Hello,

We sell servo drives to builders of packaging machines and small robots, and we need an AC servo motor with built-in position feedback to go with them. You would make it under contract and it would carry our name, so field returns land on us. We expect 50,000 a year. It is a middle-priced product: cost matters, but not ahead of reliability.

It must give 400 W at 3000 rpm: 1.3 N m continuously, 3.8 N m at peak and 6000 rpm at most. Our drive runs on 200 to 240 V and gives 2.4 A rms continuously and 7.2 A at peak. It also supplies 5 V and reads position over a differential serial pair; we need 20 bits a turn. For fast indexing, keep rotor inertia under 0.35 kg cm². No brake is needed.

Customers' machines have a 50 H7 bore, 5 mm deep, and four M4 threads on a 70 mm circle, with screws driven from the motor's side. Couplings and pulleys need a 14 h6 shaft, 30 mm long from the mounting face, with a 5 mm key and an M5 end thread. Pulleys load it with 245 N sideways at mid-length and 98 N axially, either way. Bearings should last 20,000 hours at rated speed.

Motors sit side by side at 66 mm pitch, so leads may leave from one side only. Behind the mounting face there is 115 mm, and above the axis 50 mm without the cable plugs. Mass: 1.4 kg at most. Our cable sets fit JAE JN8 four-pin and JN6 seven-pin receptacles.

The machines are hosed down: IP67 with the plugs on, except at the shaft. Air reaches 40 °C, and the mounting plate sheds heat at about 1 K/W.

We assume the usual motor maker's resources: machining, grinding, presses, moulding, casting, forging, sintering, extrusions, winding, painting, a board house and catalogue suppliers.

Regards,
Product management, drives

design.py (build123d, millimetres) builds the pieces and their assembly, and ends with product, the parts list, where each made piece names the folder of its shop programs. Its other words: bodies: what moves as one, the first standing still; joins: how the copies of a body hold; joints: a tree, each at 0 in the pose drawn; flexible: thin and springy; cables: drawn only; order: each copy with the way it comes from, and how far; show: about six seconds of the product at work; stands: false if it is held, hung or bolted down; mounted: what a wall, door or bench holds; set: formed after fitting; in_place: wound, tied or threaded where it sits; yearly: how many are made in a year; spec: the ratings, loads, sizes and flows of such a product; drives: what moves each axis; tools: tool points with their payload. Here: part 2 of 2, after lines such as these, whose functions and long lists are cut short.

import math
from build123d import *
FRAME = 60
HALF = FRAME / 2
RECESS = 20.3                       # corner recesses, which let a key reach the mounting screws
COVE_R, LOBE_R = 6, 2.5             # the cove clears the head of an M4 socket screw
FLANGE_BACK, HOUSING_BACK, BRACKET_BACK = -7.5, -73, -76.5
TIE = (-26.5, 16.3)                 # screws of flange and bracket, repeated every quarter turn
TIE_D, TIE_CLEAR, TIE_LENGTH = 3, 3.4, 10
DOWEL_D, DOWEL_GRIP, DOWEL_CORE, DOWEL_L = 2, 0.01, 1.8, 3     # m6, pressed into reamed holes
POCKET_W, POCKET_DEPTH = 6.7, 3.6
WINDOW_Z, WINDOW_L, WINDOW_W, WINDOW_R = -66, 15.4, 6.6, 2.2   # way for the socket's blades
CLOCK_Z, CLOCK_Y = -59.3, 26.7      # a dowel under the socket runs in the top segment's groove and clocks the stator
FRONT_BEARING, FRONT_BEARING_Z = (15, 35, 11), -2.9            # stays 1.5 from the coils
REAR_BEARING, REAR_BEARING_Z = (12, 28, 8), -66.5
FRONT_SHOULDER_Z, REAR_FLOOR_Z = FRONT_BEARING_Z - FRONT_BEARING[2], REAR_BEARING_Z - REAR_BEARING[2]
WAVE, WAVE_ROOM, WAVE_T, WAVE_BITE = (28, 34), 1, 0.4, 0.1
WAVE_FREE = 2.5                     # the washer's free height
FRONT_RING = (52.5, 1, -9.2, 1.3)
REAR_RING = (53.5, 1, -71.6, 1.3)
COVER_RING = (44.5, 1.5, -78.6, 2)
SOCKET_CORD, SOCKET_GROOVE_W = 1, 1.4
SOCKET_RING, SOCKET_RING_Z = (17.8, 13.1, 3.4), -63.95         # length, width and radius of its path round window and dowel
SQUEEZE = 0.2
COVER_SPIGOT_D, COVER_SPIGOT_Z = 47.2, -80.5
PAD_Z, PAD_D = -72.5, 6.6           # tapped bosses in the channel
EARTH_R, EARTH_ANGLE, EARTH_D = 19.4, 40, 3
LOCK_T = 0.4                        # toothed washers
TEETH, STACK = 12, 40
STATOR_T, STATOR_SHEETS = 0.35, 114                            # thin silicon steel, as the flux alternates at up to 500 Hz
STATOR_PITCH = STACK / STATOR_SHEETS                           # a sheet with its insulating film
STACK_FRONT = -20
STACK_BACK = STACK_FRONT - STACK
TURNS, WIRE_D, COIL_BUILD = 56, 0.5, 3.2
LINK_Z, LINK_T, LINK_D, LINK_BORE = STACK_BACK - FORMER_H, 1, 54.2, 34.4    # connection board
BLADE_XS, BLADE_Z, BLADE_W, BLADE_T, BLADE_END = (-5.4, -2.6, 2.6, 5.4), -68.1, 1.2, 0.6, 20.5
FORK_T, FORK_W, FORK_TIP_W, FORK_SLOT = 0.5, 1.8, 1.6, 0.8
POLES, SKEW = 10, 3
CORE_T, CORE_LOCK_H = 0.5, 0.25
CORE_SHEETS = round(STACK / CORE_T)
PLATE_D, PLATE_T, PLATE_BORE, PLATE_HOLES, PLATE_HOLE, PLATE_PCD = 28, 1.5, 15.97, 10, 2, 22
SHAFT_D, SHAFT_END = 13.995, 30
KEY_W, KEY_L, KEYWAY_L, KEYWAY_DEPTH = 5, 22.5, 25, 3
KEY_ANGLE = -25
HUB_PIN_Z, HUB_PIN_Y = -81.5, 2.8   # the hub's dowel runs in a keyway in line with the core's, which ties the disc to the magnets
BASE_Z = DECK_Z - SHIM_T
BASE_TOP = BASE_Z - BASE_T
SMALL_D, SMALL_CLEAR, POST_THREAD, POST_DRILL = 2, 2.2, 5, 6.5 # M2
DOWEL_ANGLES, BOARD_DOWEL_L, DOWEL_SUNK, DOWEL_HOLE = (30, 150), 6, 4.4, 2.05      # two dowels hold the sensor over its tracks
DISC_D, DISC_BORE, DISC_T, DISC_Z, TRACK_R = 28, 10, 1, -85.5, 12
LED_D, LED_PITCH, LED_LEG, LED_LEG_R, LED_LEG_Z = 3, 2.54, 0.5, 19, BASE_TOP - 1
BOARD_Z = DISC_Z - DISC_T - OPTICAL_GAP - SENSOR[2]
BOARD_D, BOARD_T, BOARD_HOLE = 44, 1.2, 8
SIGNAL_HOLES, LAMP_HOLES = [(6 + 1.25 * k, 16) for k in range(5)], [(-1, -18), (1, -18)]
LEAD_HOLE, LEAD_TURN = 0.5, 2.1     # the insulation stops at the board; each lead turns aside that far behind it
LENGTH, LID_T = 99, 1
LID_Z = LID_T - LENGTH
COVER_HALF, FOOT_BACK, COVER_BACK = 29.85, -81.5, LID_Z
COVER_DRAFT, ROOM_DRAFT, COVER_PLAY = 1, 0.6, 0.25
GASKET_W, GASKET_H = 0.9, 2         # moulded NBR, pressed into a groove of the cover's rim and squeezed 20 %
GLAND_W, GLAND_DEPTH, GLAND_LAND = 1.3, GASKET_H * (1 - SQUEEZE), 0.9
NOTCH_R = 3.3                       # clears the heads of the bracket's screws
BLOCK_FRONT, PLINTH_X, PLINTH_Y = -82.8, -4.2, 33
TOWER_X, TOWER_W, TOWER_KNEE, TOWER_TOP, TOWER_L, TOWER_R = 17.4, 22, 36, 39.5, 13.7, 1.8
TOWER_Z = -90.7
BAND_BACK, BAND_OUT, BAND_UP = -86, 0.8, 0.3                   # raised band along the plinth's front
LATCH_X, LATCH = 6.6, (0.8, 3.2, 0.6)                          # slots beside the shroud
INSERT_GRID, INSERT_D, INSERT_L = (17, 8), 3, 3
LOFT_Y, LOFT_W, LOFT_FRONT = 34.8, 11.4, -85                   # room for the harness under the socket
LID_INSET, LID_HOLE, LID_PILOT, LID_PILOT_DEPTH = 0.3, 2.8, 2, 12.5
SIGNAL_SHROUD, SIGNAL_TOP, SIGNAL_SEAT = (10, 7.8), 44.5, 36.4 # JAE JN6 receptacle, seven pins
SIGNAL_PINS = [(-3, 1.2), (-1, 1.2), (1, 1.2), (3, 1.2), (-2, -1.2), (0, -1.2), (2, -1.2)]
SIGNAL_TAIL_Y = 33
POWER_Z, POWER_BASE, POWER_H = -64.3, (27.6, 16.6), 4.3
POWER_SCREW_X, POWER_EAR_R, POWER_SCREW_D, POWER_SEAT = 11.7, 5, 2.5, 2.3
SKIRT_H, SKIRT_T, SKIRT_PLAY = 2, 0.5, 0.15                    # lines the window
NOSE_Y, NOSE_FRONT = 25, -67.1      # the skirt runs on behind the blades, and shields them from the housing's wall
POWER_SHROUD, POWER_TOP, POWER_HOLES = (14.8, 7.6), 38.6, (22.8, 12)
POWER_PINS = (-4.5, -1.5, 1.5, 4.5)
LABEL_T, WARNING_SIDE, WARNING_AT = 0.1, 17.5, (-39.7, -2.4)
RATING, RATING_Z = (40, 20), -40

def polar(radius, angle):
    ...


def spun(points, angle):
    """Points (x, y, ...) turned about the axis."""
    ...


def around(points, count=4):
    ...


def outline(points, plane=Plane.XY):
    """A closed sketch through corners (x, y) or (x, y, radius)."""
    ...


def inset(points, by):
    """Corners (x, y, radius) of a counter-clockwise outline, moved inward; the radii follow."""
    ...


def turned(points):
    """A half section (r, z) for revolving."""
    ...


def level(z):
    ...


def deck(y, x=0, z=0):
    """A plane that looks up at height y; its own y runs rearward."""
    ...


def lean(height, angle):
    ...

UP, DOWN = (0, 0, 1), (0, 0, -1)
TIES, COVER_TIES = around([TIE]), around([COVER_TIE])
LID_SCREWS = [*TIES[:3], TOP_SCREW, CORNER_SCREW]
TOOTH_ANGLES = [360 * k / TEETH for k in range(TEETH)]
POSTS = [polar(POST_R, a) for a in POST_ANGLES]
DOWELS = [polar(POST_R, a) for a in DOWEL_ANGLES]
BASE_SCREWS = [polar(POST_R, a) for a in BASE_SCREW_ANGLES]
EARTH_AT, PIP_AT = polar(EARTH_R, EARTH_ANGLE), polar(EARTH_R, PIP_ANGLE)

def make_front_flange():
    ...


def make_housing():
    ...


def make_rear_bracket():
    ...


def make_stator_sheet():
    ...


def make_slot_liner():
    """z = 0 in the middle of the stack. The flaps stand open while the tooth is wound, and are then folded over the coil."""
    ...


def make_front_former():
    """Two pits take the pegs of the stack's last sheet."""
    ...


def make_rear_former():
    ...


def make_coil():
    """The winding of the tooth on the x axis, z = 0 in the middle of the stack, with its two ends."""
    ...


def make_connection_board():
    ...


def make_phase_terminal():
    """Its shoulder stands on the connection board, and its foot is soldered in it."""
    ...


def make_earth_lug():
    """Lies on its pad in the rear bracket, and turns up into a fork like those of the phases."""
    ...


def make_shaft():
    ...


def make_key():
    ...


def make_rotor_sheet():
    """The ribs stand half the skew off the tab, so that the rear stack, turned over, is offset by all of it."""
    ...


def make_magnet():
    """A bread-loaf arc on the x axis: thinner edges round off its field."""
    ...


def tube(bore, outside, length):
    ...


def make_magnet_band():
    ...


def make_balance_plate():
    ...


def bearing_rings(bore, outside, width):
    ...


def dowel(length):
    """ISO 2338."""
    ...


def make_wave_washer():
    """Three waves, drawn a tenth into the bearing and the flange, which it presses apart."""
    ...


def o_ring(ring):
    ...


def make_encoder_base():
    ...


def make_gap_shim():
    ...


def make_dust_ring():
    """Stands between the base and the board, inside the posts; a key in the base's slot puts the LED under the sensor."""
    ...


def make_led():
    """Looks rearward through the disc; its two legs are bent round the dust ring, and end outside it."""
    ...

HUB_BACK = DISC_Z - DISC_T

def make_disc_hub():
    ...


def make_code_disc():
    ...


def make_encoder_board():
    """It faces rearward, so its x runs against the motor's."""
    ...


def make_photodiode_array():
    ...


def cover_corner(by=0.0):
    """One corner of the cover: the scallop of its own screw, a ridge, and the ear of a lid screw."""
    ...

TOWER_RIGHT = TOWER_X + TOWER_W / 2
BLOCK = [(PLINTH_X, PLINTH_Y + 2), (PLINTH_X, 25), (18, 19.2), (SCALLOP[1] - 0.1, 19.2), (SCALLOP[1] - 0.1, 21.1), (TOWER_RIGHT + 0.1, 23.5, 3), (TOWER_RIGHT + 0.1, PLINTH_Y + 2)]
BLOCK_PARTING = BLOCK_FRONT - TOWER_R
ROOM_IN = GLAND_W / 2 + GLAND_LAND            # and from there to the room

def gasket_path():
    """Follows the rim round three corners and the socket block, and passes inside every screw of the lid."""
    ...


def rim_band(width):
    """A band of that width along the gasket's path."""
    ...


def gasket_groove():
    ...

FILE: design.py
def cover_room():
    """The hollow, open to the rear; under the socket block it ends short of the notch for the bracket's screw."""
    depth = COVER_SPIGOT_Z - COVER_BACK
    shelf = [(1, 25.5), (10.5, 25, 2), (13.5, 21, 2), (HALF, 10), (HALF, TOWER_TOP), (1, TOWER_TOP)]
    with BuildPart() as room:
        extrude(outline(inset(gasket_path(), ROOM_IN + lean(depth, ROOM_DRAFT)), level(COVER_SPIGOT_Z)), amount=depth, dir=DOWN, taper=-ROOM_DRAFT)
        extrude(outline(shelf, level(COVER_SPIGOT_Z)), amount=COVER_SPIGOT_Z - LOFT_FRONT, dir=DOWN, taper=COVER_DRAFT, mode=Mode.SUBTRACT)
    return room.part


def make_encoder_cover():
    foot = [(-RECESS, COVER_HALF, LOBE_R), (-RECESS, 23.6, 6), (TIE[0] + NOTCH_R, 21.4, 0.5), (TIE[0] + NOTCH_R, TIE[1] - NOTCH_R, NOTCH_R),
            (-COVER_HALF, TIE[1] - NOTCH_R, 0.5)]
    room, slot = cover_room(), gasket_groove()
    with BuildPart() as cover:
        # plinth and socket block
        extrude(outline(BLOCK, level(BLOCK_PARTING)), amount=TOWER_R, dir=UP)
        fillet([e for e in cover.edges().group_by(Axis.Z)[-1] if e.center().X > TOWER_X], TOWER_R - 0.1)
        extrude(outline(BLOCK, level(BLOCK_PARTING)), amount=BLOCK_PARTING - COVER_BACK, dir=DOWN, taper=COVER_DRAFT)
        split(bisect_by=deck(PLINTH_Y), keep=Keep.BOTTOM)
        for y, width, length in ((PLINTH_Y, TOWER_W + 0.2, BLOCK_FRONT - COVER_BACK), (TOWER_KNEE, TOWER_W + 0.1, BLOCK_FRONT - COVER_BACK - 0.1),
                                 (TOWER_TOP, TOWER_W, TOWER_L)):
            with BuildSketch(deck(y, TOWER_X, COVER_BACK)):
                RectangleRounded(width, length, TOWER_R, align=(Align.CENTER, Align.MAX))
        loft(ruled=True)
        with BuildSketch(deck(PLINTH_Y + BAND_UP, PLINTH_X - BAND_OUT, BLOCK_FRONT)):
            Rectangle(TOWER_X - PLINTH_X, BLOCK_FRONT - BAND_BACK, align=Align.MIN)
        extrude(amount=COVER_HALF - 1 - PLINTH_Y - BAND_UP)
        # a web closes the slit between block and foot
        extrude(outline([BLOCK[2], (23.4, 21.4), (21.5, 23.3), (BLOCK[2][0], 23.3)], level(FOOT_BACK)), amount=FOOT_BACK - BLOCK_PARTING, dir=DOWN)
        # foot and body, drafted from the parting between them
        extrude(outline(around(foot), level(FOOT_BACK)), amount=BRACKET_BACK - FOOT_BACK, dir=UP, taper=COVER_DRAFT)
        extrude(outline(around(cover_corner()), level(FOOT_BACK)), amount=FOOT_BACK - COVER_BACK, dir=DOWN, taper=COVER_DRAFT)
        # rooms
        add(room, mode=Mode.SUBTRACT)
        revolve(turned([(0, BRACKET_BACK), (COVER_SPIGOT_D / 2 + 0.6, BRACKET_BACK), (COVER_SPIGOT_D / 2 + 0.02, BRACKET_BACK - 1),
                        (COVER_SPIGOT_D / 2 - 0.02, COVER_SPIGOT_Z), (0, COVER_SPIGOT_Z)]), Axis.Z, mode=Mode.SUBTRACT)
        # the gasket's groove, and the screw holes
        add(slot, mode=Mode.SUBTRACT)
        with BuildSketch(level(LID_Z)):
            with Locations(*LID_SCREWS):
                Circle(LID_PILOT / 2 + 0.04)
        extrude(amount=LID_PILOT_DEPTH, taper=0.5, mode=Mode.SUBTRACT)
        with BuildSketch(level(BRACKET_BACK)):
            with Locations(*COVER_TIES):
                Circle(TIE_CLEAR / 2 + 0.05)
        extrude(amount=FOOT_BACK - BRACKET_BACK, taper=COVER_DRAFT, mode=Mode.SUBTRACT)
        # seat of the socket, and the holes of the inserts
        top = deck(TOWER_TOP, TOWER_X, TOWER_Z)
        with BuildSketch(top):
            Rectangle(SIGNAL_SHROUD[0] + 0.2, SIGNAL_SHROUD[1] + 0.2)
        extrude(amount=SIGNAL_SEAT - TOWER_TOP, taper=COVER_DRAFT, mode=Mode.SUBTRACT)
        with BuildSketch(deck(SIGNAL_SEAT, TOWER_X, TOWER_Z)):
            RectangleRounded(SIGNAL_SHROUD[0] - 2.4, SIGNAL_SHROUD[1] - 2, 0.5)
        extrude(amount=LOFT_Y - SIGNAL_SEAT - 0.5, mode=Mode.SUBTRACT)
        with BuildSketch(top):
            with GridLocations(2 * LATCH_X, 0, 2, 1):
                Rectangle(*LATCH[:2])
        extrude(amount=-LATCH[2], mode=Mode.SUBTRACT)
        with BuildSketch(top):
            with GridLocations(*INSERT_GRID, 2, 2):
                Circle(INSERT_D / 2)
        extrude(amount=-INSERT_L - 1, taper=0.5, mode=Mode.SUBTRACT)
    return cover.part


LID_ROOF, LID_LEFT = LOFT_Y + 2 * ROOM_IN, TOWER_X - LOFT_W / 2 - 2 * ROOM_IN
LID_TOP = [(TOWER_RIGHT - LID_INSET, LID_ROOF, 2), (LID_LEFT, LID_ROOF, 2), (LID_LEFT, PLINTH_Y, 1)]


def under_block():
    corner = spun(cover_corner(LID_INSET), -90)
    return [*corner[:2], (corner[1][0], 21.3, 1)]


def lid_points():
    corner = cover_corner(LID_INSET)
    return [*around(corner)[:15], *under_block(), (TOWER_RIGHT - LID_INSET, 23.7, 3), *LID_TOP,
            (PLINTH_X + LID_INSET, PLINTH_Y, 1.5), (PLINTH_X + LID_INSET, COVER_HALF - LID_INSET, 0.5)]


def make_lid():
    with BuildPart() as lid:
        extrude(outline(lid_points()), amount=LID_T, dir=UP)
        with Locations(*LID_SCREWS):
            Hole(LID_HOLE / 2)
    return lid.part


def make_lid_gasket():
    band = rim_band(GASKET_W)
    with BuildPart() as gasket:
        extrude(band, amount=GASKET_H, dir=UP)
        fillet(gasket.edges().filter_by(Plane.XY), 0.3)
    return gasket.part


def make_insert():
    with BuildPart() as insert:
        with Locations((0, 0, -INSERT_L)):
            add(tube(SMALL_D, INSERT_D, INSERT_L))
    return insert.part


# ======== Sockets: each stands on its seat, z up

def make_encoder_socket():
    height = SIGNAL_TOP - SIGNAL_SEAT
    wide, long = SIGNAL_SHROUD[0] / 2 - 0.8, SIGNAL_SHROUD[1] / 2 - 0.8
    with BuildPart() as socket:
        with BuildSketch():
            RectangleRounded(*SIGNAL_SHROUD, 0.3)
        extrude(amount=height)
        keyed = [(-wide, -long + 1), (-wide + 1, -long), (wide - 1, -long), (wide, -long + 1), (wide, long), (-wide, long)]
        extrude(outline(keyed, level(height)), amount=5, dir=DOWN, mode=Mode.SUBTRACT)
        with Locations(*SIGNAL_PINS):
            Hole(0.3)
        with Locations(*[(side * wide, -long, height) for side in (-1, 1)]):
            Hole(0.35, 2)
    return socket.part


def make_encoder_contact():
    with BuildPart() as pin:
        low, high = SIGNAL_TAIL_Y - SIGNAL_SEAT, SIGNAL_TOP - SIGNAL_SEAT - 1.2
        revolve(turned([(0, low), (0.3, low), (0.3, high - 0.4), (0.1, high), (0, high)]), Axis.Z)
    return pin.part


def power_base():
    with BuildSketch() as base:
        RectangleRounded(*POWER_BASE, 2)
        with GridLocations(2 * POWER_SCREW_X, 0, 2, 1):
            Circle(POWER_EAR_R)
        fillet([v for v in base.vertices() if abs(v.Y) < POWER_EAR_R and abs(v.Y) > 1], 0.8)
    return base.sketch


def round_window(offset):
    """The outline of the housing's window, that much larger all round."""
    with BuildSketch() as sketch:
        with Locations((0, POWER_Z - WINDOW_Z)):
            RectangleRounded(WINDOW_L + 2 * offset, WINDOW_W + 2 * offset, WINDOW_R + offset)
    return sketch.sketch


def socket_ring(offset):
    """The path of the socket's O-ring, that much larger all round."""
    long, wide, r = SOCKET_RING
    with BuildSketch() as sketch:
        with Locations((0, POWER_Z - SOCKET_RING_Z)):
            RectangleRounded(long + 2 * offset, wide + 2 * offset, r + offset)
    return sketch.sketch


def make_power_socket():
    """Seats hard on the housing. Its skirt locates it in the window; its four blades hang free, and give 0.3 to meet their forks as it is put on."""
    height, skirt = POWER_TOP - HALF, round_window(-SKIRT_PLAY) - round_window(-SKIRT_PLAY - SKIRT_T)
    contacts = [Pos(x) * power_contact(blade - x) for x, blade in zip(POWER_PINS, BLADE_XS)]
    with BuildPart() as socket:
        extrude(power_base(), amount=POWER_H)
        fillet(socket.edges().group_by(Axis.Z)[-1], 0.3)
        with BuildSketch(level(POWER_H)):
            RectangleRounded(*POWER_SHROUD, 0.9)
        extrude(amount=height - POWER_H)
        with BuildSketch(level(height)):
            RectangleRounded(POWER_SHROUD[0] - 1.5, POWER_SHROUD[1] - 1.5, 0.4)
        extrude(amount=-5.4, mode=Mode.SUBTRACT)
        with BuildSketch(level(POWER_H)):
            with GridLocations(0, POWER_SHROUD[1] + 1.8, 1, 2):
                SlotOverall(POWER_SHROUD[0] - 1.5, 1.2)
            with GridLocations(*POWER_HOLES, 2, 2):
                Circle(SMALL_D / 2 + 0.1)
        extrude(amount=-POWER_H / 2, mode=Mode.SUBTRACT)
        extrude(skirt, amount=SKIRT_H, dir=DOWN)
        with BuildSketch():
            add(skirt)
            split(bisect_by=Plane.XZ.offset(NOSE_FRONT - POWER_Z), keep=Keep.BOTTOM)
        extrude(amount=HALF - NOSE_Y, dir=DOWN)
        extrude(socket_ring(SOCKET_GROOVE_W / 2) - socket_ring(-SOCKET_GROOVE_W / 2), amount=SOCKET_CORD * (1 - SQUEEZE), dir=UP, mode=Mode.SUBTRACT)
        with Locations((-POWER_SCREW_X, 0, POWER_H), (POWER_SCREW_X, 0, POWER_H)):
            CounterBoreHole(1.4, 2.9, POWER_H - POWER_SEAT)
        add(contacts, mode=Mode.SUBTRACT)
    return socket.part


def power_contact(aside):
    """A round pin, cranked inside the socket to a blade that hangs behind the connection board, that far to the side."""
    crank, top, end = POWER_Z - BLADE_Z, POWER_TOP - HALF - 1.2, BLADE_END - HALF
    w, near, far = BLADE_W / 2, crank - BLADE_T / 2, crank + BLADE_T / 2
    with BuildPart() as pin:
        revolve(turned([(0, 0.6), (0.55, 0.6), (0.55, top - 0.6), (0.2, top), (0, top)]), Axis.Z)
        extrude(outline([(-w, -w), (w, -w), (w, w), (aside + w, near), (aside - w, near), (-w, w)], level(0.6)), amount=BLADE_T, dir=UP)
        extrude(outline([(near, 0.6 + BLADE_T), (near, end + 0.6), (crank - 0.1, end), (crank + 0.1, end), (far, end + 0.6), (far, 0.6 + BLADE_T)],
                        Plane.YZ.offset(aside)), amount=w, both=True)
    return pin.part


def make_socket_o_ring():
    """As it lies in the socket's oblong groove."""
    path = socket_ring(0).wire()
    with BuildPart() as seal:
        with BuildSketch(Plane(path @ 0, z_dir=path % 0)):
            Circle(SOCKET_CORD / 2)
        sweep(path=path)
    return seal.part


# ======== Labels and screws

WARNING_POINTS = [(*polar(WARNING_SIDE / math.sqrt(3), a), 1.6) for a in (90, 210, 330)]
RATING_POINTS = [(x * RATING[0] / 2, y * RATING[1] / 2, 1.5) for x, y in ((1, 1), (-1, 1), (-1, -1), (1, -1))]


def label(points):
    with BuildPart() as film:
        extrude(outline(points), amount=LABEL_T, dir=UP)
    return film.part


def make_warning_label():
    return label(WARNING_POINTS)


def make_rating_label():
    return label(RATING_POINTS)


def cap_screw(length):
    """ISO 4762, M3."""
    with BuildPart() as screw:
        revolve(turned([(0, -length), (1.15, -length), (1.5, 0.35 - length), (1.5, 0), (2.75, 0), (2.75, 2.7), (2.5, 3), (0, 3)]), Axis.Z)
        with BuildSketch(level(3)):
            RegularPolygon(1.25, 6, major_radius=False)
        extrude(amount=-1.65, mode=Mode.SUBTRACT)
    return screw.part


def make_lock_washer():
    """DIN 6797 J, M3, drawn flat; it is rolled onto its screw and can't fall off."""
    with BuildPart() as washer:
        with BuildSketch():
            Circle(3)
            Circle(1.6, mode=Mode.SUBTRACT)
            with PolarLocations(1.6, 6):
                Rectangle(1.2, 0.7, mode=Mode.SUBTRACT)
        extrude(amount=LOCK_T)
    return washer.part


def pan_screw(d, length, head, high, point=0.3):
    """ISO 7045, or with a long point a tapping screw."""
    tip = d / 2 - min(point, 0.4 * d)
    with BuildPart() as screw:
        revolve(turned([(0, -length), (tip, -length), (d / 2, point - length), (d / 2, 0), (head / 2, 0), (head / 2, high, high * 0.6), (0, high)]), Axis.Z)
        with BuildSketch(level(high)):
            Rectangle(head * 0.55, head * 0.13)
            Rectangle(head * 0.13, head * 0.55)
        extrude(amount=-high * 0.6, mode=Mode.SUBTRACT)
    return screw.part


# ======== Assembly: the motor lies on its side, shaft toward -y

MOTOR = Location((0, 0, HALF), (90, 0, 0))
ROTOR = MOTOR * Rot(0, 0, KEY_ANGLE)


def ahead(z, x=0, y=0, angle=0, on=MOTOR):
    return on * Location((x, y, z), (0, 0, angle))


def astern(z, x=0, y=0, on=MOTOR):
    return on * Location((x, y, z), (0, 180, 0))


def on_top(x, y, z):
    return MOTOR * deck(y, x, z).location


def on_side(way, z, y=0):
    return MOTOR * Plane((way * HALF, y, z), x_dir=(0, 0, -way), z_dir=(way, 0, 0)).location


if __name__ == "__main__":
    stator_sheet, rotor_sheet, liner, coil, magnet = make_stator_sheet(), make_rotor_sheet(), make_slot_liner(), make_coil(), make_magnet()
    plate, terminal, insert, lock_washer = make_balance_plate(), make_phase_terminal(), make_insert(), make_lock_washer()
    left_contact, right_contact = (power_contact(BLADE_XS[k] - POWER_PINS[k]) for k in (0, 3))
    front_cap, rear_cap, encoder_contact = make_front_former(), make_rear_former(), make_encoder_contact()
    short_dowel, long_dowel = dowel(DOWEL_L), dowel(BOARD_DOWEL_L)
    front_inner, front_outer = bearing_rings(*FRONT_BEARING)
    rear_inner, rear_outer = bearing_rings(*REAR_BEARING)
    tie_screw, cover_screw, socket_screw = cap_screw(TIE_LENGTH), pan_screw(3, 16, 5.6, 2.4), pan_screw(POWER_SCREW_D, 5, 5, 2.1)
    base_screw, board_screw, lid_screw = pan_screw(2, 6, 4, 1.6), pan_screw(2, 5, 4, 1.6), pan_screw(2.5, 8, 4.8, 2.07, point=2)
    middle = STACK_FRONT - STACK / 2
    rows = ((middle, SKEW / 2), (STACK_BACK, -SKEW / 2))
    assembly = Compound(children=[
        MOTOR * make_housing(),  # Housing-1
        MOTOR * make_front_flange(),  # Front flange-1
        MOTOR * make_rear_bracket(),  # Rear bracket-1
        *[ahead(-POCKET_DEPTH, x, y) * tie_screw for x, y in TIES],  # Flange screw
        *[astern(BRACKET_BACK, x, y) * tie_screw for x, y in TIES],  # Bracket screw
        ahead(FRONT_RING[2]) * o_ring(FRONT_RING),  # Front O-ring-1
        ahead(REAR_RING[2]) * o_ring(REAR_RING),  # Rear O-ring-1
        ahead(COVER_RING[2]) * o_ring(COVER_RING),  # Cover O-ring-1
        *[ahead(STACK_FRONT - k * STATOR_PITCH, angle=a) * stator_sheet for a in TOOTH_ANGLES for k in range(1, STATOR_SHEETS + 1)],  # Stator sheet
        *[ahead(middle, angle=a) * Rot(side, 0, 0) * liner for a in TOOTH_ANGLES for side in (0, 180)],  # Slot liner
        *[ahead(STACK_FRONT, angle=a) * front_cap for a in TOOTH_ANGLES],  # Front former
        *[ahead(STACK_BACK, angle=a) * Rot(180, 0, 0) * rear_cap for a in TOOTH_ANGLES],  # Rear former
        *[ahead(middle, angle=a) * coil for a in TOOTH_ANGLES],  # Coil
        astern(LINK_Z) * make_connection_board(),  # Connection board-1
        *[ahead(0, x) * terminal for x in BLADE_XS[:3]],  # Phase terminal
        on_top(0, CLOCK_Y, CLOCK_Z) * short_dowel,  # Dowel-1
        MOTOR * make_earth_lug(),  # Earth lug-1
        ahead(PAD_Z + FORK_T, *EARTH_AT) * lock_washer,  # Lock washer-1
        ahead(PAD_Z + FORK_T + LOCK_T, *EARTH_AT) * pan_screw(EARTH_D, 5, 5.6, 2.4),  # Earth screw-1
        ROTOR * make_shaft(),  # Shaft-1
        ahead(SHAFT_END, y=SHAFT_D / 2 - KEYWAY_DEPTH, on=ROTOR) * make_key(),  # Key-1
        *[ahead(z, on=ROTOR) * plate for z in (STACK_FRONT, STACK_BACK - PLATE_T)],  # Balance plate
        *[ahead(STACK_FRONT - k * CORE_T, on=ROTOR) * rotor_sheet for k in range(1, CORE_SHEETS // 2 + 1)],  # Rotor sheet
        *[astern(middle - k * CORE_T, on=ROTOR) * rotor_sheet for k in range(CORE_SHEETS // 2)],  # Rotor sheet
        *[ahead(z, angle=90 + skew + (k + 0.5) * 360 / POLES, on=ROTOR) * magnet for z, skew in rows for k in range(POLES)],  # Magnet
        ahead(STACK_BACK, on=ROTOR) * make_magnet_band(),  # Magnet band-1
        ahead(FRONT_SHOULDER_Z) * front_inner,  # Front bearing inner-1
        ahead(FRONT_SHOULDER_Z) * front_outer,  # Front bearing outer-1
        ahead(REAR_FLOOR_Z) * rear_inner,  # Rear bearing inner-1
        ahead(REAR_FLOOR_Z) * rear_outer,  # Rear bearing outer-1
        ahead(FRONT_BEARING_Z + (WAVE_ROOM - WAVE_T) / 2) * make_wave_washer(),  # Wave washer-1
        ahead(BASE_Z) * make_gap_shim(),  # Gap shim-1
        MOTOR * make_encoder_base(),  # Encoder base-1
        *[astern(BASE_TOP, x, y) * base_screw for x, y in BASE_SCREWS],  # Base screw
        *[astern(BOARD_Z + DOWEL_SUNK, x, y) * long_dowel for x, y in DOWELS],  # Board dowel
        MOTOR * make_dust_ring(),  # Dust ring-1
        ahead(BASE_TOP, y=-TRACK_R) * make_led(),  # LED-1
        ROTOR * make_disc_hub(),  # Disc hub-1
        ROTOR * deck(HUB_PIN_Y, z=HUB_PIN_Z).location * short_dowel,  # Dowel-2
        ahead(HUB_BACK, on=ROTOR) * make_code_disc(),  # Code disc-1
        astern(HUB_BACK, on=ROTOR) * lock_washer,  # Lock washer-2
        astern(HUB_BACK - LOCK_T, on=ROTOR) * cap_screw(8),  # Hub screw-1
        astern(BOARD_Z) * make_encoder_board(),  # Encoder board-1
        ahead(BOARD_Z, y=-TRACK_R) * make_photodiode_array(),  # Photodiode array-1
        *[astern(BOARD_Z - BOARD_T, x, y) * board_screw for x, y in POSTS],  # Board screw
        MOTOR * make_encoder_cover(),  # Encoder cover-1
        *[astern(FOOT_BACK, x, y) * cover_screw for x, y in COVER_TIES],  # Cover screw
        *[on_top(TOWER_X, TOWER_TOP, TOWER_Z) * place * insert for place in GridLocations(*INSERT_GRID, 2, 2)],  # Insert
        on_top(TOWER_X, SIGNAL_SEAT, TOWER_Z) * make_encoder_socket(),  # Encoder socket-1
        *[on_top(TOWER_X + x, SIGNAL_SEAT, TOWER_Z - y) * encoder_contact for x, y in SIGNAL_PINS],  # Encoder contact
        ahead(LID_Z - (GASKET_H - GLAND_DEPTH) / 2) * make_lid_gasket(),  # Lid gasket-1
        ahead(LID_Z - LID_T) * make_lid(),  # Lid-1
        *[astern(LID_Z - LID_T, x, y) * lid_screw for x, y in LID_SCREWS],  # Lid screw
        on_top(0, HALF + SOCKET_CORD * (1 - SQUEEZE) / 2, POWER_Z) * make_socket_o_ring(),  # Socket O-ring-1
        on_top(0, HALF, POWER_Z) * make_power_socket(),  # Power socket-1
        *[on_top(x, HALF, POWER_Z) * left_contact for x in POWER_PINS[:2]],  # Power contact
        *[on_top(x, HALF, POWER_Z) * right_contact for x in POWER_PINS[2:]],  # Right power contact
        *[on_top(x, HALF + POWER_SEAT, POWER_Z) * socket_screw for x in (-POWER_SCREW_X, POWER_SCREW_X)],  # Socket screw
        on_side(-1, *WARNING_AT) * make_warning_label(),  # Warning label-1
        on_side(1, RATING_Z) * make_rating_label(),  # Rating label-1
    ])


def at(x, y, z):
    """A point of the motor's frame, as the motor lies."""
    return [x, -z, y + HALF]


def way(x, y, z):
    return [x, -z, y]


def copies(name, count, first=1):
    return [f"{name}-{k}" for k in range(first, first + count)]


def put(names, source, travel):
    return {"put": [names] if isinstance(names, str) else names, "from": source, "travel": travel}


def wire(d, colour, *points):
    return {"d": d, "finish": f"{colour} plastic", "through": [["frame", at(*p), way(*heading)] for p, heading in points]}


BOARD_BACK = BOARD_Z - BOARD_T


def lamp_lead(colour, side):
    """From a leg of the LED round the board's edge, with slack, into the board from behind."""
    y = LAMP_HOLES[0][1]
    return wire(0.6, colour, ((side * LED_PITCH / 2, -LED_LEG_R, LED_LEG_Z), DOWN), ((side, -BOARD_D / 2 - 2, BOARD_Z), DOWN),
                ((side, y - LEAD_TURN, BOARD_BACK - LEAD_TURN), (0, 1, 0)), ((side, y, BOARD_BACK), UP))


def signal_wire(colour, k, pin):
    x, y = SIGNAL_HOLES[k]
    return wire(0.8, colour, ((x, y, BOARD_BACK), DOWN), ((x, y + LEAD_TURN, BOARD_BACK - LEAD_TURN), (0, 1, 0)),
                ((TOWER_X + pin[0], SIGNAL_TAIL_Y, TOWER_Z - pin[1]), (0, 1, 0)))


def segment_steps(k):
    """The stack leaves the die locked together; it gets its caps and liners, and is wound while it is still open all round."""
    tooth = f"tooth {k + 1}"
    return [{"group": tooth, "steps": [*[put(sheet, REAR, 5) for sheet in SEGMENTS[k]], put(f"Front former-{k + 1}", FRONT, 5), put(f"Rear former-{k + 1}", REAR, 5),
                                       *[put(liner, way(*polar(1, TOOTH_ANGLES[k] + side), 0), 8) for liner, side in zip(LINERS[2 * k:], (90, -90))],
                                       {"put": [COILS[k]], "in_place": "wound"}]},
            put(f"@{tooth}", REAR, 55)]


def core_steps(k):
    """One of the rotor's two stacks, as it leaves the die, and its row of magnets."""
    core = f"core {k + 1}"
    return [{"group": core, "steps": [put(sheet, REAR, 5) for sheet in CORES[k]]}, put(f"@{core}", REAR, 70), put(MAGNETS[k * POLES:(k + 1) * POLES], REAR, 70)]


FRONT, REAR, ABOVE, KEY_WAY = way(0, 0, 1), way(0, 0, -1), way(0, 1, 0), way(*polar(1, 90 + KEY_ANGLE), 0)
SEGMENTS = [copies("Stator sheet", STATOR_SHEETS, 1 + k * STATOR_SHEETS) for k in range(TEETH)]
CORES = [copies("Rotor sheet", CORE_SHEETS // 2, 1 + k * CORE_SHEETS // 2) for k in range(2)]

ROTOR_SHEETS, MAGNETS, COILS, LINERS = copies("Rotor sheet", CORE_SHEETS), copies("Magnet", 2 * POLES), copies("Coil", TEETH), copies("Slot liner", 2 * TEETH)
POWER_SOCKET = "JAE JN8AT04NJ1 motor power receptacle, 4 pins, 250 V"
ENCODER_SOCKET = "JAE JN6CR07PM2 encoder receptacle, 7 pins"

product = {
    "name": "AC servo motor 400 W",
    "yearly": 50000,
    "pieces": {
        "Housing": {"folder": "housing", "material": "aluminium 6063-T6", "finish": "anodised aluminium"},
        "Front flange": {"folder": "front_flange", "material": "aluminium A380", "finish": "aluminium"},
        "Rear bracket": {"folder": "rear_bracket", "material": "aluminium A380", "finish": "aluminium"},
        "Stator sheet": {"folder": "stator_sheet", "material": "electrical steel M270-35A", "finish": "steel"},
        "Rotor sheet": {"folder": "rotor_sheet", "material": "steel DC01", "finish": "steel"},    # it turns with its field, so its flux is steady
        "Slot liner": {"folder": "slot_liner", "material": "PET", "finish": "white plastic"},
        "Front former": {"folder": "front_former", "material": "PBT-GF30 V0", "finish": "#e6dfc8 plastic"},
        "Rear former": {"folder": "rear_former", "material": "PBT-GF30 V0", "finish": "#e6dfc8 plastic", "set": True},
        "Connection board": {"folder": "connection_board", "material": "FR4", "finish": "green plastic"},
        "Earth lug": {"folder": "earth_lug", "material": "phosphor bronze", "finish": "tin", "flexible": True},
        "Shaft": {"folder": "shaft", "material": "steel C45", "finish": "steel"},
        "Balance plate": {"folder": "balance_plate", "material": "brass C260", "finish": "brass"},
        "Encoder base": {"folder": "encoder_base", "material": "aluminium A380", "finish": "aluminium"},
        "Gap shim": {"folder": "gap_shim", "material": "stainless steel 304", "finish": "stainless steel"},
        "Dust ring": {"folder": "dust_ring", "material": "PBT-GF30", "finish": "black plastic"},
        "Disc hub": {"folder": "disc_hub", "material": "stainless steel 303", "finish": "stainless steel"},
        "Encoder board": {"folder": "encoder_board", "material": "FR4", "finish": "green plastic"},
        "Encoder cover": {"folder": "encoder_cover", "material": "PBT-GF30 V0", "finish": "black plastic"},
        "Lid": {"folder": "lid", "material": "steel DC01", "finish": "black paint"},
        "Lid gasket": {"folder": "lid_gasket", "material": "rubber NBR", "finish": "black rubber"},
        "Warning label": {"folder": "warning_label", "material": "PET", "finish": "#e8d000 plastic"},
        "Rating label": {"folder": "rating_label", "material": "PET", "finish": "light grey plastic"},
        "Coil": {"bought": f"enamelled copper winding wire {WIRE_D} mm, grade 2, class 180, {TURNS} turns", "material": "copper", "finish": "copper", "grams": 10.6},
        "Magnet": {"bought": "NdFeB arc magnet N48SH, 8 x 2.5 x 20, nickel plated", "material": "NdFeB", "finish": "nickel", "grams": 2.6},
        "Magnet band": {"bought": "glass-fibre banding tape with epoxy, 0.15 mm", "material": "glass fibre", "finish": "#c9b877 plastic", "grams": 1},
        "Key": {"bought": "parallel key 5 x 5 with square ends, DIN 6880 key steel cut to 22.5", "material": "steel C45", "finish": "steel"},
        "Front bearing inner": {"bought": "BEARING 6202"},
        "Front bearing outer": {"bought": "BEARING 6202"},
        "Rear bearing inner": {"bought": "BEARING 6001"},
        "Rear bearing outer": {"bought": "BEARING 6001"},
        "Wave washer": {"bought": f"bearing preload wave washer {WAVE[0]} x {WAVE[1]} x {WAVE_T}, free height {WAVE_FREE}, 60 N at {WAVE_ROOM}", "material": "spring steel",
                        "finish": "blackened steel", "flexible": True},
        "Front O-ring": {"bought": f"ORING {FRONT_RING[0]}x{FRONT_RING[1]}"},
        "Rear O-ring": {"bought": f"ORING {REAR_RING[0]}x{REAR_RING[1]}"},
        "Cover O-ring": {"bought": f"ORING {COVER_RING[0]}x{COVER_RING[1]}"},
        "Socket O-ring": {"bought": f"O-ring 16.5 x {SOCKET_CORD} NBR 70", "material": "rubber NBR", "finish": "black rubber"},
        "Flange screw": {"bought": "ISO4762 M3x10", "finish": "blackened steel"},
        "Bracket screw": {"bought": "ISO4762 M3x10", "finish": "blackened steel"},
        "Hub screw": {"bought": "ISO4762 M3x8"},
        "Cover screw": {"bought": "ISO7045 M3x16", "finish": "blackened steel"},
        "Earth screw": {"bought": "ISO7045 M3x5"},
        "Socket screw": {"bought": "ISO7045 M2.5x5", "finish": "nickel"},
        "Base screw": {"bought": "ISO7045 M2x6"},
        "Board screw": {"bought": "ISO7045 M2x5"},
        "Lid screw": {"bought": "TAPPING 2.5x8", "finish": "blackened steel"},
        "Dowel": {"bought": f"ISO2338 {DOWEL_D}x{DOWEL_L}"},
        "Board dowel": {"bought": f"ISO2338 {DOWEL_D}x{BOARD_DOWEL_L}"},
        "Lock washer": {"bought": "toothed lock washer DIN 6797 J 3.2, captive", "material": "spring steel", "finish": "zinc steel"},
        "Insert": {"bought": "INSERT M2x3"},
        "Phase terminal": {"bought": "solder-in fork terminal for a 0.6 mm blade, 10 A", "material": "phosphor bronze", "finish": "tin", "flexible": True},
        "Power socket": {"bought": POWER_SOCKET, "material": "PBT-GF30 V0", "finish": "black plastic", "grams": 3},
        "Power contact": {"bought": POWER_SOCKET, "material": "brass", "finish": "gold"},
        "Right power contact": {"bought": POWER_SOCKET, "material": "brass", "finish": "gold"},
        "Encoder socket": {"bought": ENCODER_SOCKET, "material": "PBT-GF30 V0", "finish": "black plastic", "grams": 0.6},
        "Encoder contact": {"bought": ENCODER_SOCKET, "material": "brass", "finish": "gold"},
        "Code disc": {"bought": "encoder code disc 28 x 10 x 1, chromium on glass, 1024 lines", "material": "glass", "finish": "chrome", "grams": 1.3},
        "LED": {"bought": "collimated infrared LED 3 mm, 850 nm, 50 mA", "material": "epoxy", "finish": "clear", "grams": 0.2},
        "Photodiode array": {"bought": "phased photodiode array for encoders, 3.3 V, sine, cosine, index and commutation", "material": "epoxy",
                             "finish": "dark grey plastic", "grams": 0.1},
    },
    "bodies": {
        "frame": ["Housing-1"],
        "rotor": ["Shaft-1", "Key-1", *copies("Balance plate", 2), *ROTOR_SHEETS, *MAGNETS, "Magnet band-1", "Front bearing inner-1",
                  "Rear bearing inner-1", "Disc hub-1", "Dowel-2", "Code disc-1", "Lock washer-2", "Hub screw-1"],
    },
    "joins": [
        *[[a, b, "press"] for stack in (*SEGMENTS, *CORES) for a, b in zip(stack, stack[1:])],    # peg in pit
        [SEGMENTS[0][STATOR_SHEETS // 2], "Housing-1", "press"],
        ["Dowel-1", "Housing-1", "press"],
        # varnish bonds each liner to all the sheets of its segment
        *[[liner, SEGMENTS[k // 2][STATOR_SHEETS // 2], "glue"] for k, liner in enumerate(LINERS)],
        *[[f"{end} former-{k + 1}", stack[sheet], "glue"] for k, stack in enumerate(SEGMENTS) for end, sheet in (("Front", 0), ("Rear", -1))],
        # each coil is wound round its tooth, over two liners and both formers, and varnished
        *[[coil, cap, "tie"] for coil, cap in zip(COILS, copies("Front former", TEETH))],
        *[[coil, "Connection board-1", "solder"] for coil in COILS],
        *[[cap, "Connection board-1", "stake"] for cap in copies("Rear former", TEETH)],
        *[[post, "Connection board-1", "solder"] for post in copies("Phase terminal", 3)],
        *[[plate, "Shaft-1", "press"] for plate in copies("Balance plate", 2)],
        *[[sheet, "Shaft-1", "glue"] for sheet in ROTOR_SHEETS],
        # each magnet is also bonded to the forty sheets under it, between whose ribs it gives its torque
        *[[magnet, other, "glue"] for k, magnet in enumerate(MAGNETS) for other in (f"Balance plate-{1 + k // POLES}", "Magnet band-1")],
        ["Key-1", "Shaft-1", "press"],
        ["Front bearing inner-1", "Shaft-1", "press"], ["Rear bearing inner-1", "Shaft-1", "press"],
        ["Rear bearing outer-1", "Rear bracket-1", "glue"],    # retaining compound, cured under the preload; it lets go at 180 C
        ["Dowel-2", "Disc hub-1", "press"], *[[pin, "Encoder base-1", "press"] for pin in copies("Board dowel", 2)],
        ["Code disc-1", "Disc hub-1", "glue"], ["LED-1", "Dust ring-1", "glue"], ["Dust ring-1", "Encoder base-1", "glue"],
        ["Photodiode array-1", "Encoder board-1", "solder"],
        *[[insert, "Encoder cover-1", "press"] for insert in copies("Insert", 4)],    # knurled and set hot
        ["Encoder socket-1", "Encoder cover-1", "glue"],    # the bond is its seal
        ["Warning label-1", "Housing-1", "glue"], ["Rating label-1", "Housing-1", "glue"],
        # medium thread lock
        *[[screw, "Housing-1", "glue"] for name, count in (("Flange", 4), ("Bracket", 4), ("Cover", 4), ("Socket", 2)) for screw in copies(f"{name} screw", count)],
        *[[screw, "Rear bracket-1", "glue"] for screw in copies("Base screw", 2)],
        *[[screw, "Encoder base-1", "glue"] for screw in copies("Board screw", 3)],
        ["Hub screw-1", "Shaft-1", "glue"],
    ],
    "joints": [{"name": "shaft", "type": "hinge", "on": "frame", "moves": "rotor", "at": at(0, 0, 0), "axis": FRONT}],
    # 1.3 N m at 2.4 A and 3000 rpm; 3.8 N m at 7.2 A; 6000 rpm at most, which a cold motor reaches with 1 A of field weakening.
    # At the rating it loses 48 W in the copper and 12 W elsewhere: 115 C in the winding, on a plate of 1 K/W in air of 40 C.
    "drives": [{"joint": "shaft", "by": ["Coil-1", "Magnet-1"], "rated": 1.3, "peak": 3.8, "speed": 36000, "brake": False}],
    "tools": [{"on": "Shaft-1", "at": at(0, 0, SHAFT_END / 2), "payload_kg": 25}],    # the rated side load of 245 N
    # Rails, all from the servo drive in its own cabinet, which also holds the fuses, the overload trip, the dynamic brake and the
    # safe torque off:
    #   motor, 3 x 200 V, 2.4 A rated and 7.2 A peak: power socket U, V, W -> blades -> forks on the connection board -> four coils in
    #     series a phase -> star point
    #   earth: power socket -> blade -> fork of the earth lug, with a screw of its own on the bare rear bracket -> masked joint faces ->
    #     housing and flange; the painted lid covers only 5 V, behind the earthed bracket
    #   position and overheat alarm, RS-485: encoder board -> orange and violet wires; frame ground: grey wire -> board screw -> encoder base
    #   There is no brake, fan or stop button on the motor.
    "cables": [
        lamp_lead("yellow", -1), lamp_lead("brown", 1),
        *[signal_wire(colour, k, SIGNAL_PINS[pin]) for k, (colour, pin) in enumerate((("red", 0), ("black", 4), ("orange", 1), ("violet", 5), ("grey", 2)))],
    ],
    "order": [
        {"put": ["Housing-1"]}, put("Dowel-1", ABOVE, 8),
        {"group": "stator", "steps": [
            *[step for k in range(TEETH) for step in segment_steps(k)],
            {"group": "links", "steps": [{"put": ["Connection board-1"]}, put(copies("Phase terminal", 3), REAR, 5)]},
            put("@links", REAR, 10)]},
        put("@stator", REAR, 65),
        {"group": "front", "steps": [
            {"put": ["Front flange-1"]}, put("Front O-ring-1", REAR, 12), put("Wave washer-1", REAR, 15),
            {"group": "rotor", "steps": [
                {"put": ["Shaft-1"]}, put("Balance plate-1", REAR, 70), *core_steps(0), *core_steps(1), put("Balance plate-2", REAR, 30),
                {"put": ["Magnet band-1"], "in_place": "wound"},
                put(["Front bearing inner-1", "Front bearing outer-1"], FRONT, 50), put(["Rear bearing inner-1", "Rear bearing outer-1"], REAR, 25)]},
            put("@rotor", REAR, 55)]},
        put("@front", FRONT, 85), put(copies("Flange screw", 4), FRONT, 20),
        {"group": "rear", "steps": [
            {"put": ["Rear bracket-1"]}, put("Rear O-ring-1", FRONT, 10), put("Cover O-ring-1", REAR, 8),
            put("Earth lug-1", FRONT, 10), put("Lock washer-1", FRONT, 10), put("Earth screw-1", FRONT, 12)]},
        put("@rear", REAR, 25), put(copies("Bracket screw", 4), REAR, 20),
        # the socket plugs into all four forks at once, and comes off again with its two screws
        put("Socket O-ring-1", ABOVE, 10),
        put(["Power socket-1", *copies("Power contact", 2), *copies("Right power contact", 2)], ABOVE, 15), put(copies("Socket screw", 2), ABOVE, 15),
        # the shim is chosen by the height that a master hub has above the bracket
        put("Gap shim-1", REAR, 12),
        {"group": "base", "steps": [{"put": ["Encoder base-1"]}, put(copies("Board dowel", 2), REAR, 8),
                                    {"group": "lamp", "steps": [{"put": ["Dust ring-1"]}, put("LED-1", FRONT, 15)]}, put("@lamp", REAR, 15)]},
        put("@base", REAR, 12), put(copies("Base screw", 2), REAR, 20),
        # on a master taper the disc's track is centred and its index turned to the dowel; then ultraviolet light cures the glue
        {"group": "disc", "steps": [{"put": ["Disc hub-1"]}, put("Dowel-2", KEY_WAY, 6), put("Code disc-1", REAR, 5)]}, put("@disc", REAR, 15),
        put("Lock washer-2", REAR, 10), put("Hub screw-1", REAR, 15),
        {"group": "board", "steps": [{"put": ["Encoder board-1"]}, put("Photodiode array-1", FRONT, 5)]},
        # the LED's two leads are then soldered to the board from behind
        put("@board", REAR, 10), put(copies("Board screw", 3), REAR, 12),
        {"group": "cover", "steps": [{"put": ["Encoder cover-1"]}, put(copies("Insert", 4), ABOVE, 8),
                                     put(["Encoder socket-1", *copies("Encoder contact", len(SIGNAL_PINS))], ABOVE, 12)]},
        put("@cover", REAR, 25), put(copies("Cover screw", 4), REAR, 35),
        # the socket's five leads are soldered to the board through the open cover.
        # dowels and keyways have put the commutation tracks within a degree of the poles. Direct current now locks the rotor, and the
        # processor stores the rest of that angle; one turn against a master encoder gives it its table of errors
        put("Lid gasket-1", REAR, 8), put("Lid-1", REAR, 8), put(copies("Lid screw", len(LID_SCREWS)), REAR, 15),
        put("Key-1", KEY_WAY, 10),
        put("Warning label-1", way(-1, 0, 0), 10), put("Rating label-1", way(1, 0, 0), 10),
    ],
    "show": [{"move": {"shaft": 90}, "seconds": 0.7}, {"move": {"shaft": 180}, "seconds": 0.7}, {"move": {"shaft": -180}, "seconds": 1.4},
             {"move": {"shaft": 1080}, "seconds": 3.2, "steady": True}],
    "stands": False,
    "mounted": ["Front flange-1"],
    "spec": {
        "size": [FRAME, 131, HALF + SIGNAL_TOP], "grams": 1200, "volts": 230, "watts": 400,
        "ip": 67,    # with both plugs on, and not at the shaft
        "mates": [["Front flange-1", "PCD 70"], ["Shaft-1", "M5"]],
        "loads": [{"on": "Shaft-1", "newtons": 245, "way": way(0, -1, 0), "at": at(0, 0, SHAFT_END / 2)},
                  {"on": "Shaft-1", "newtons": 98, "way": REAR, "at": at(0, 0, SHAFT_END)},
                  {"joint": "shaft", "newton_metres": 3.8}],
    },
}
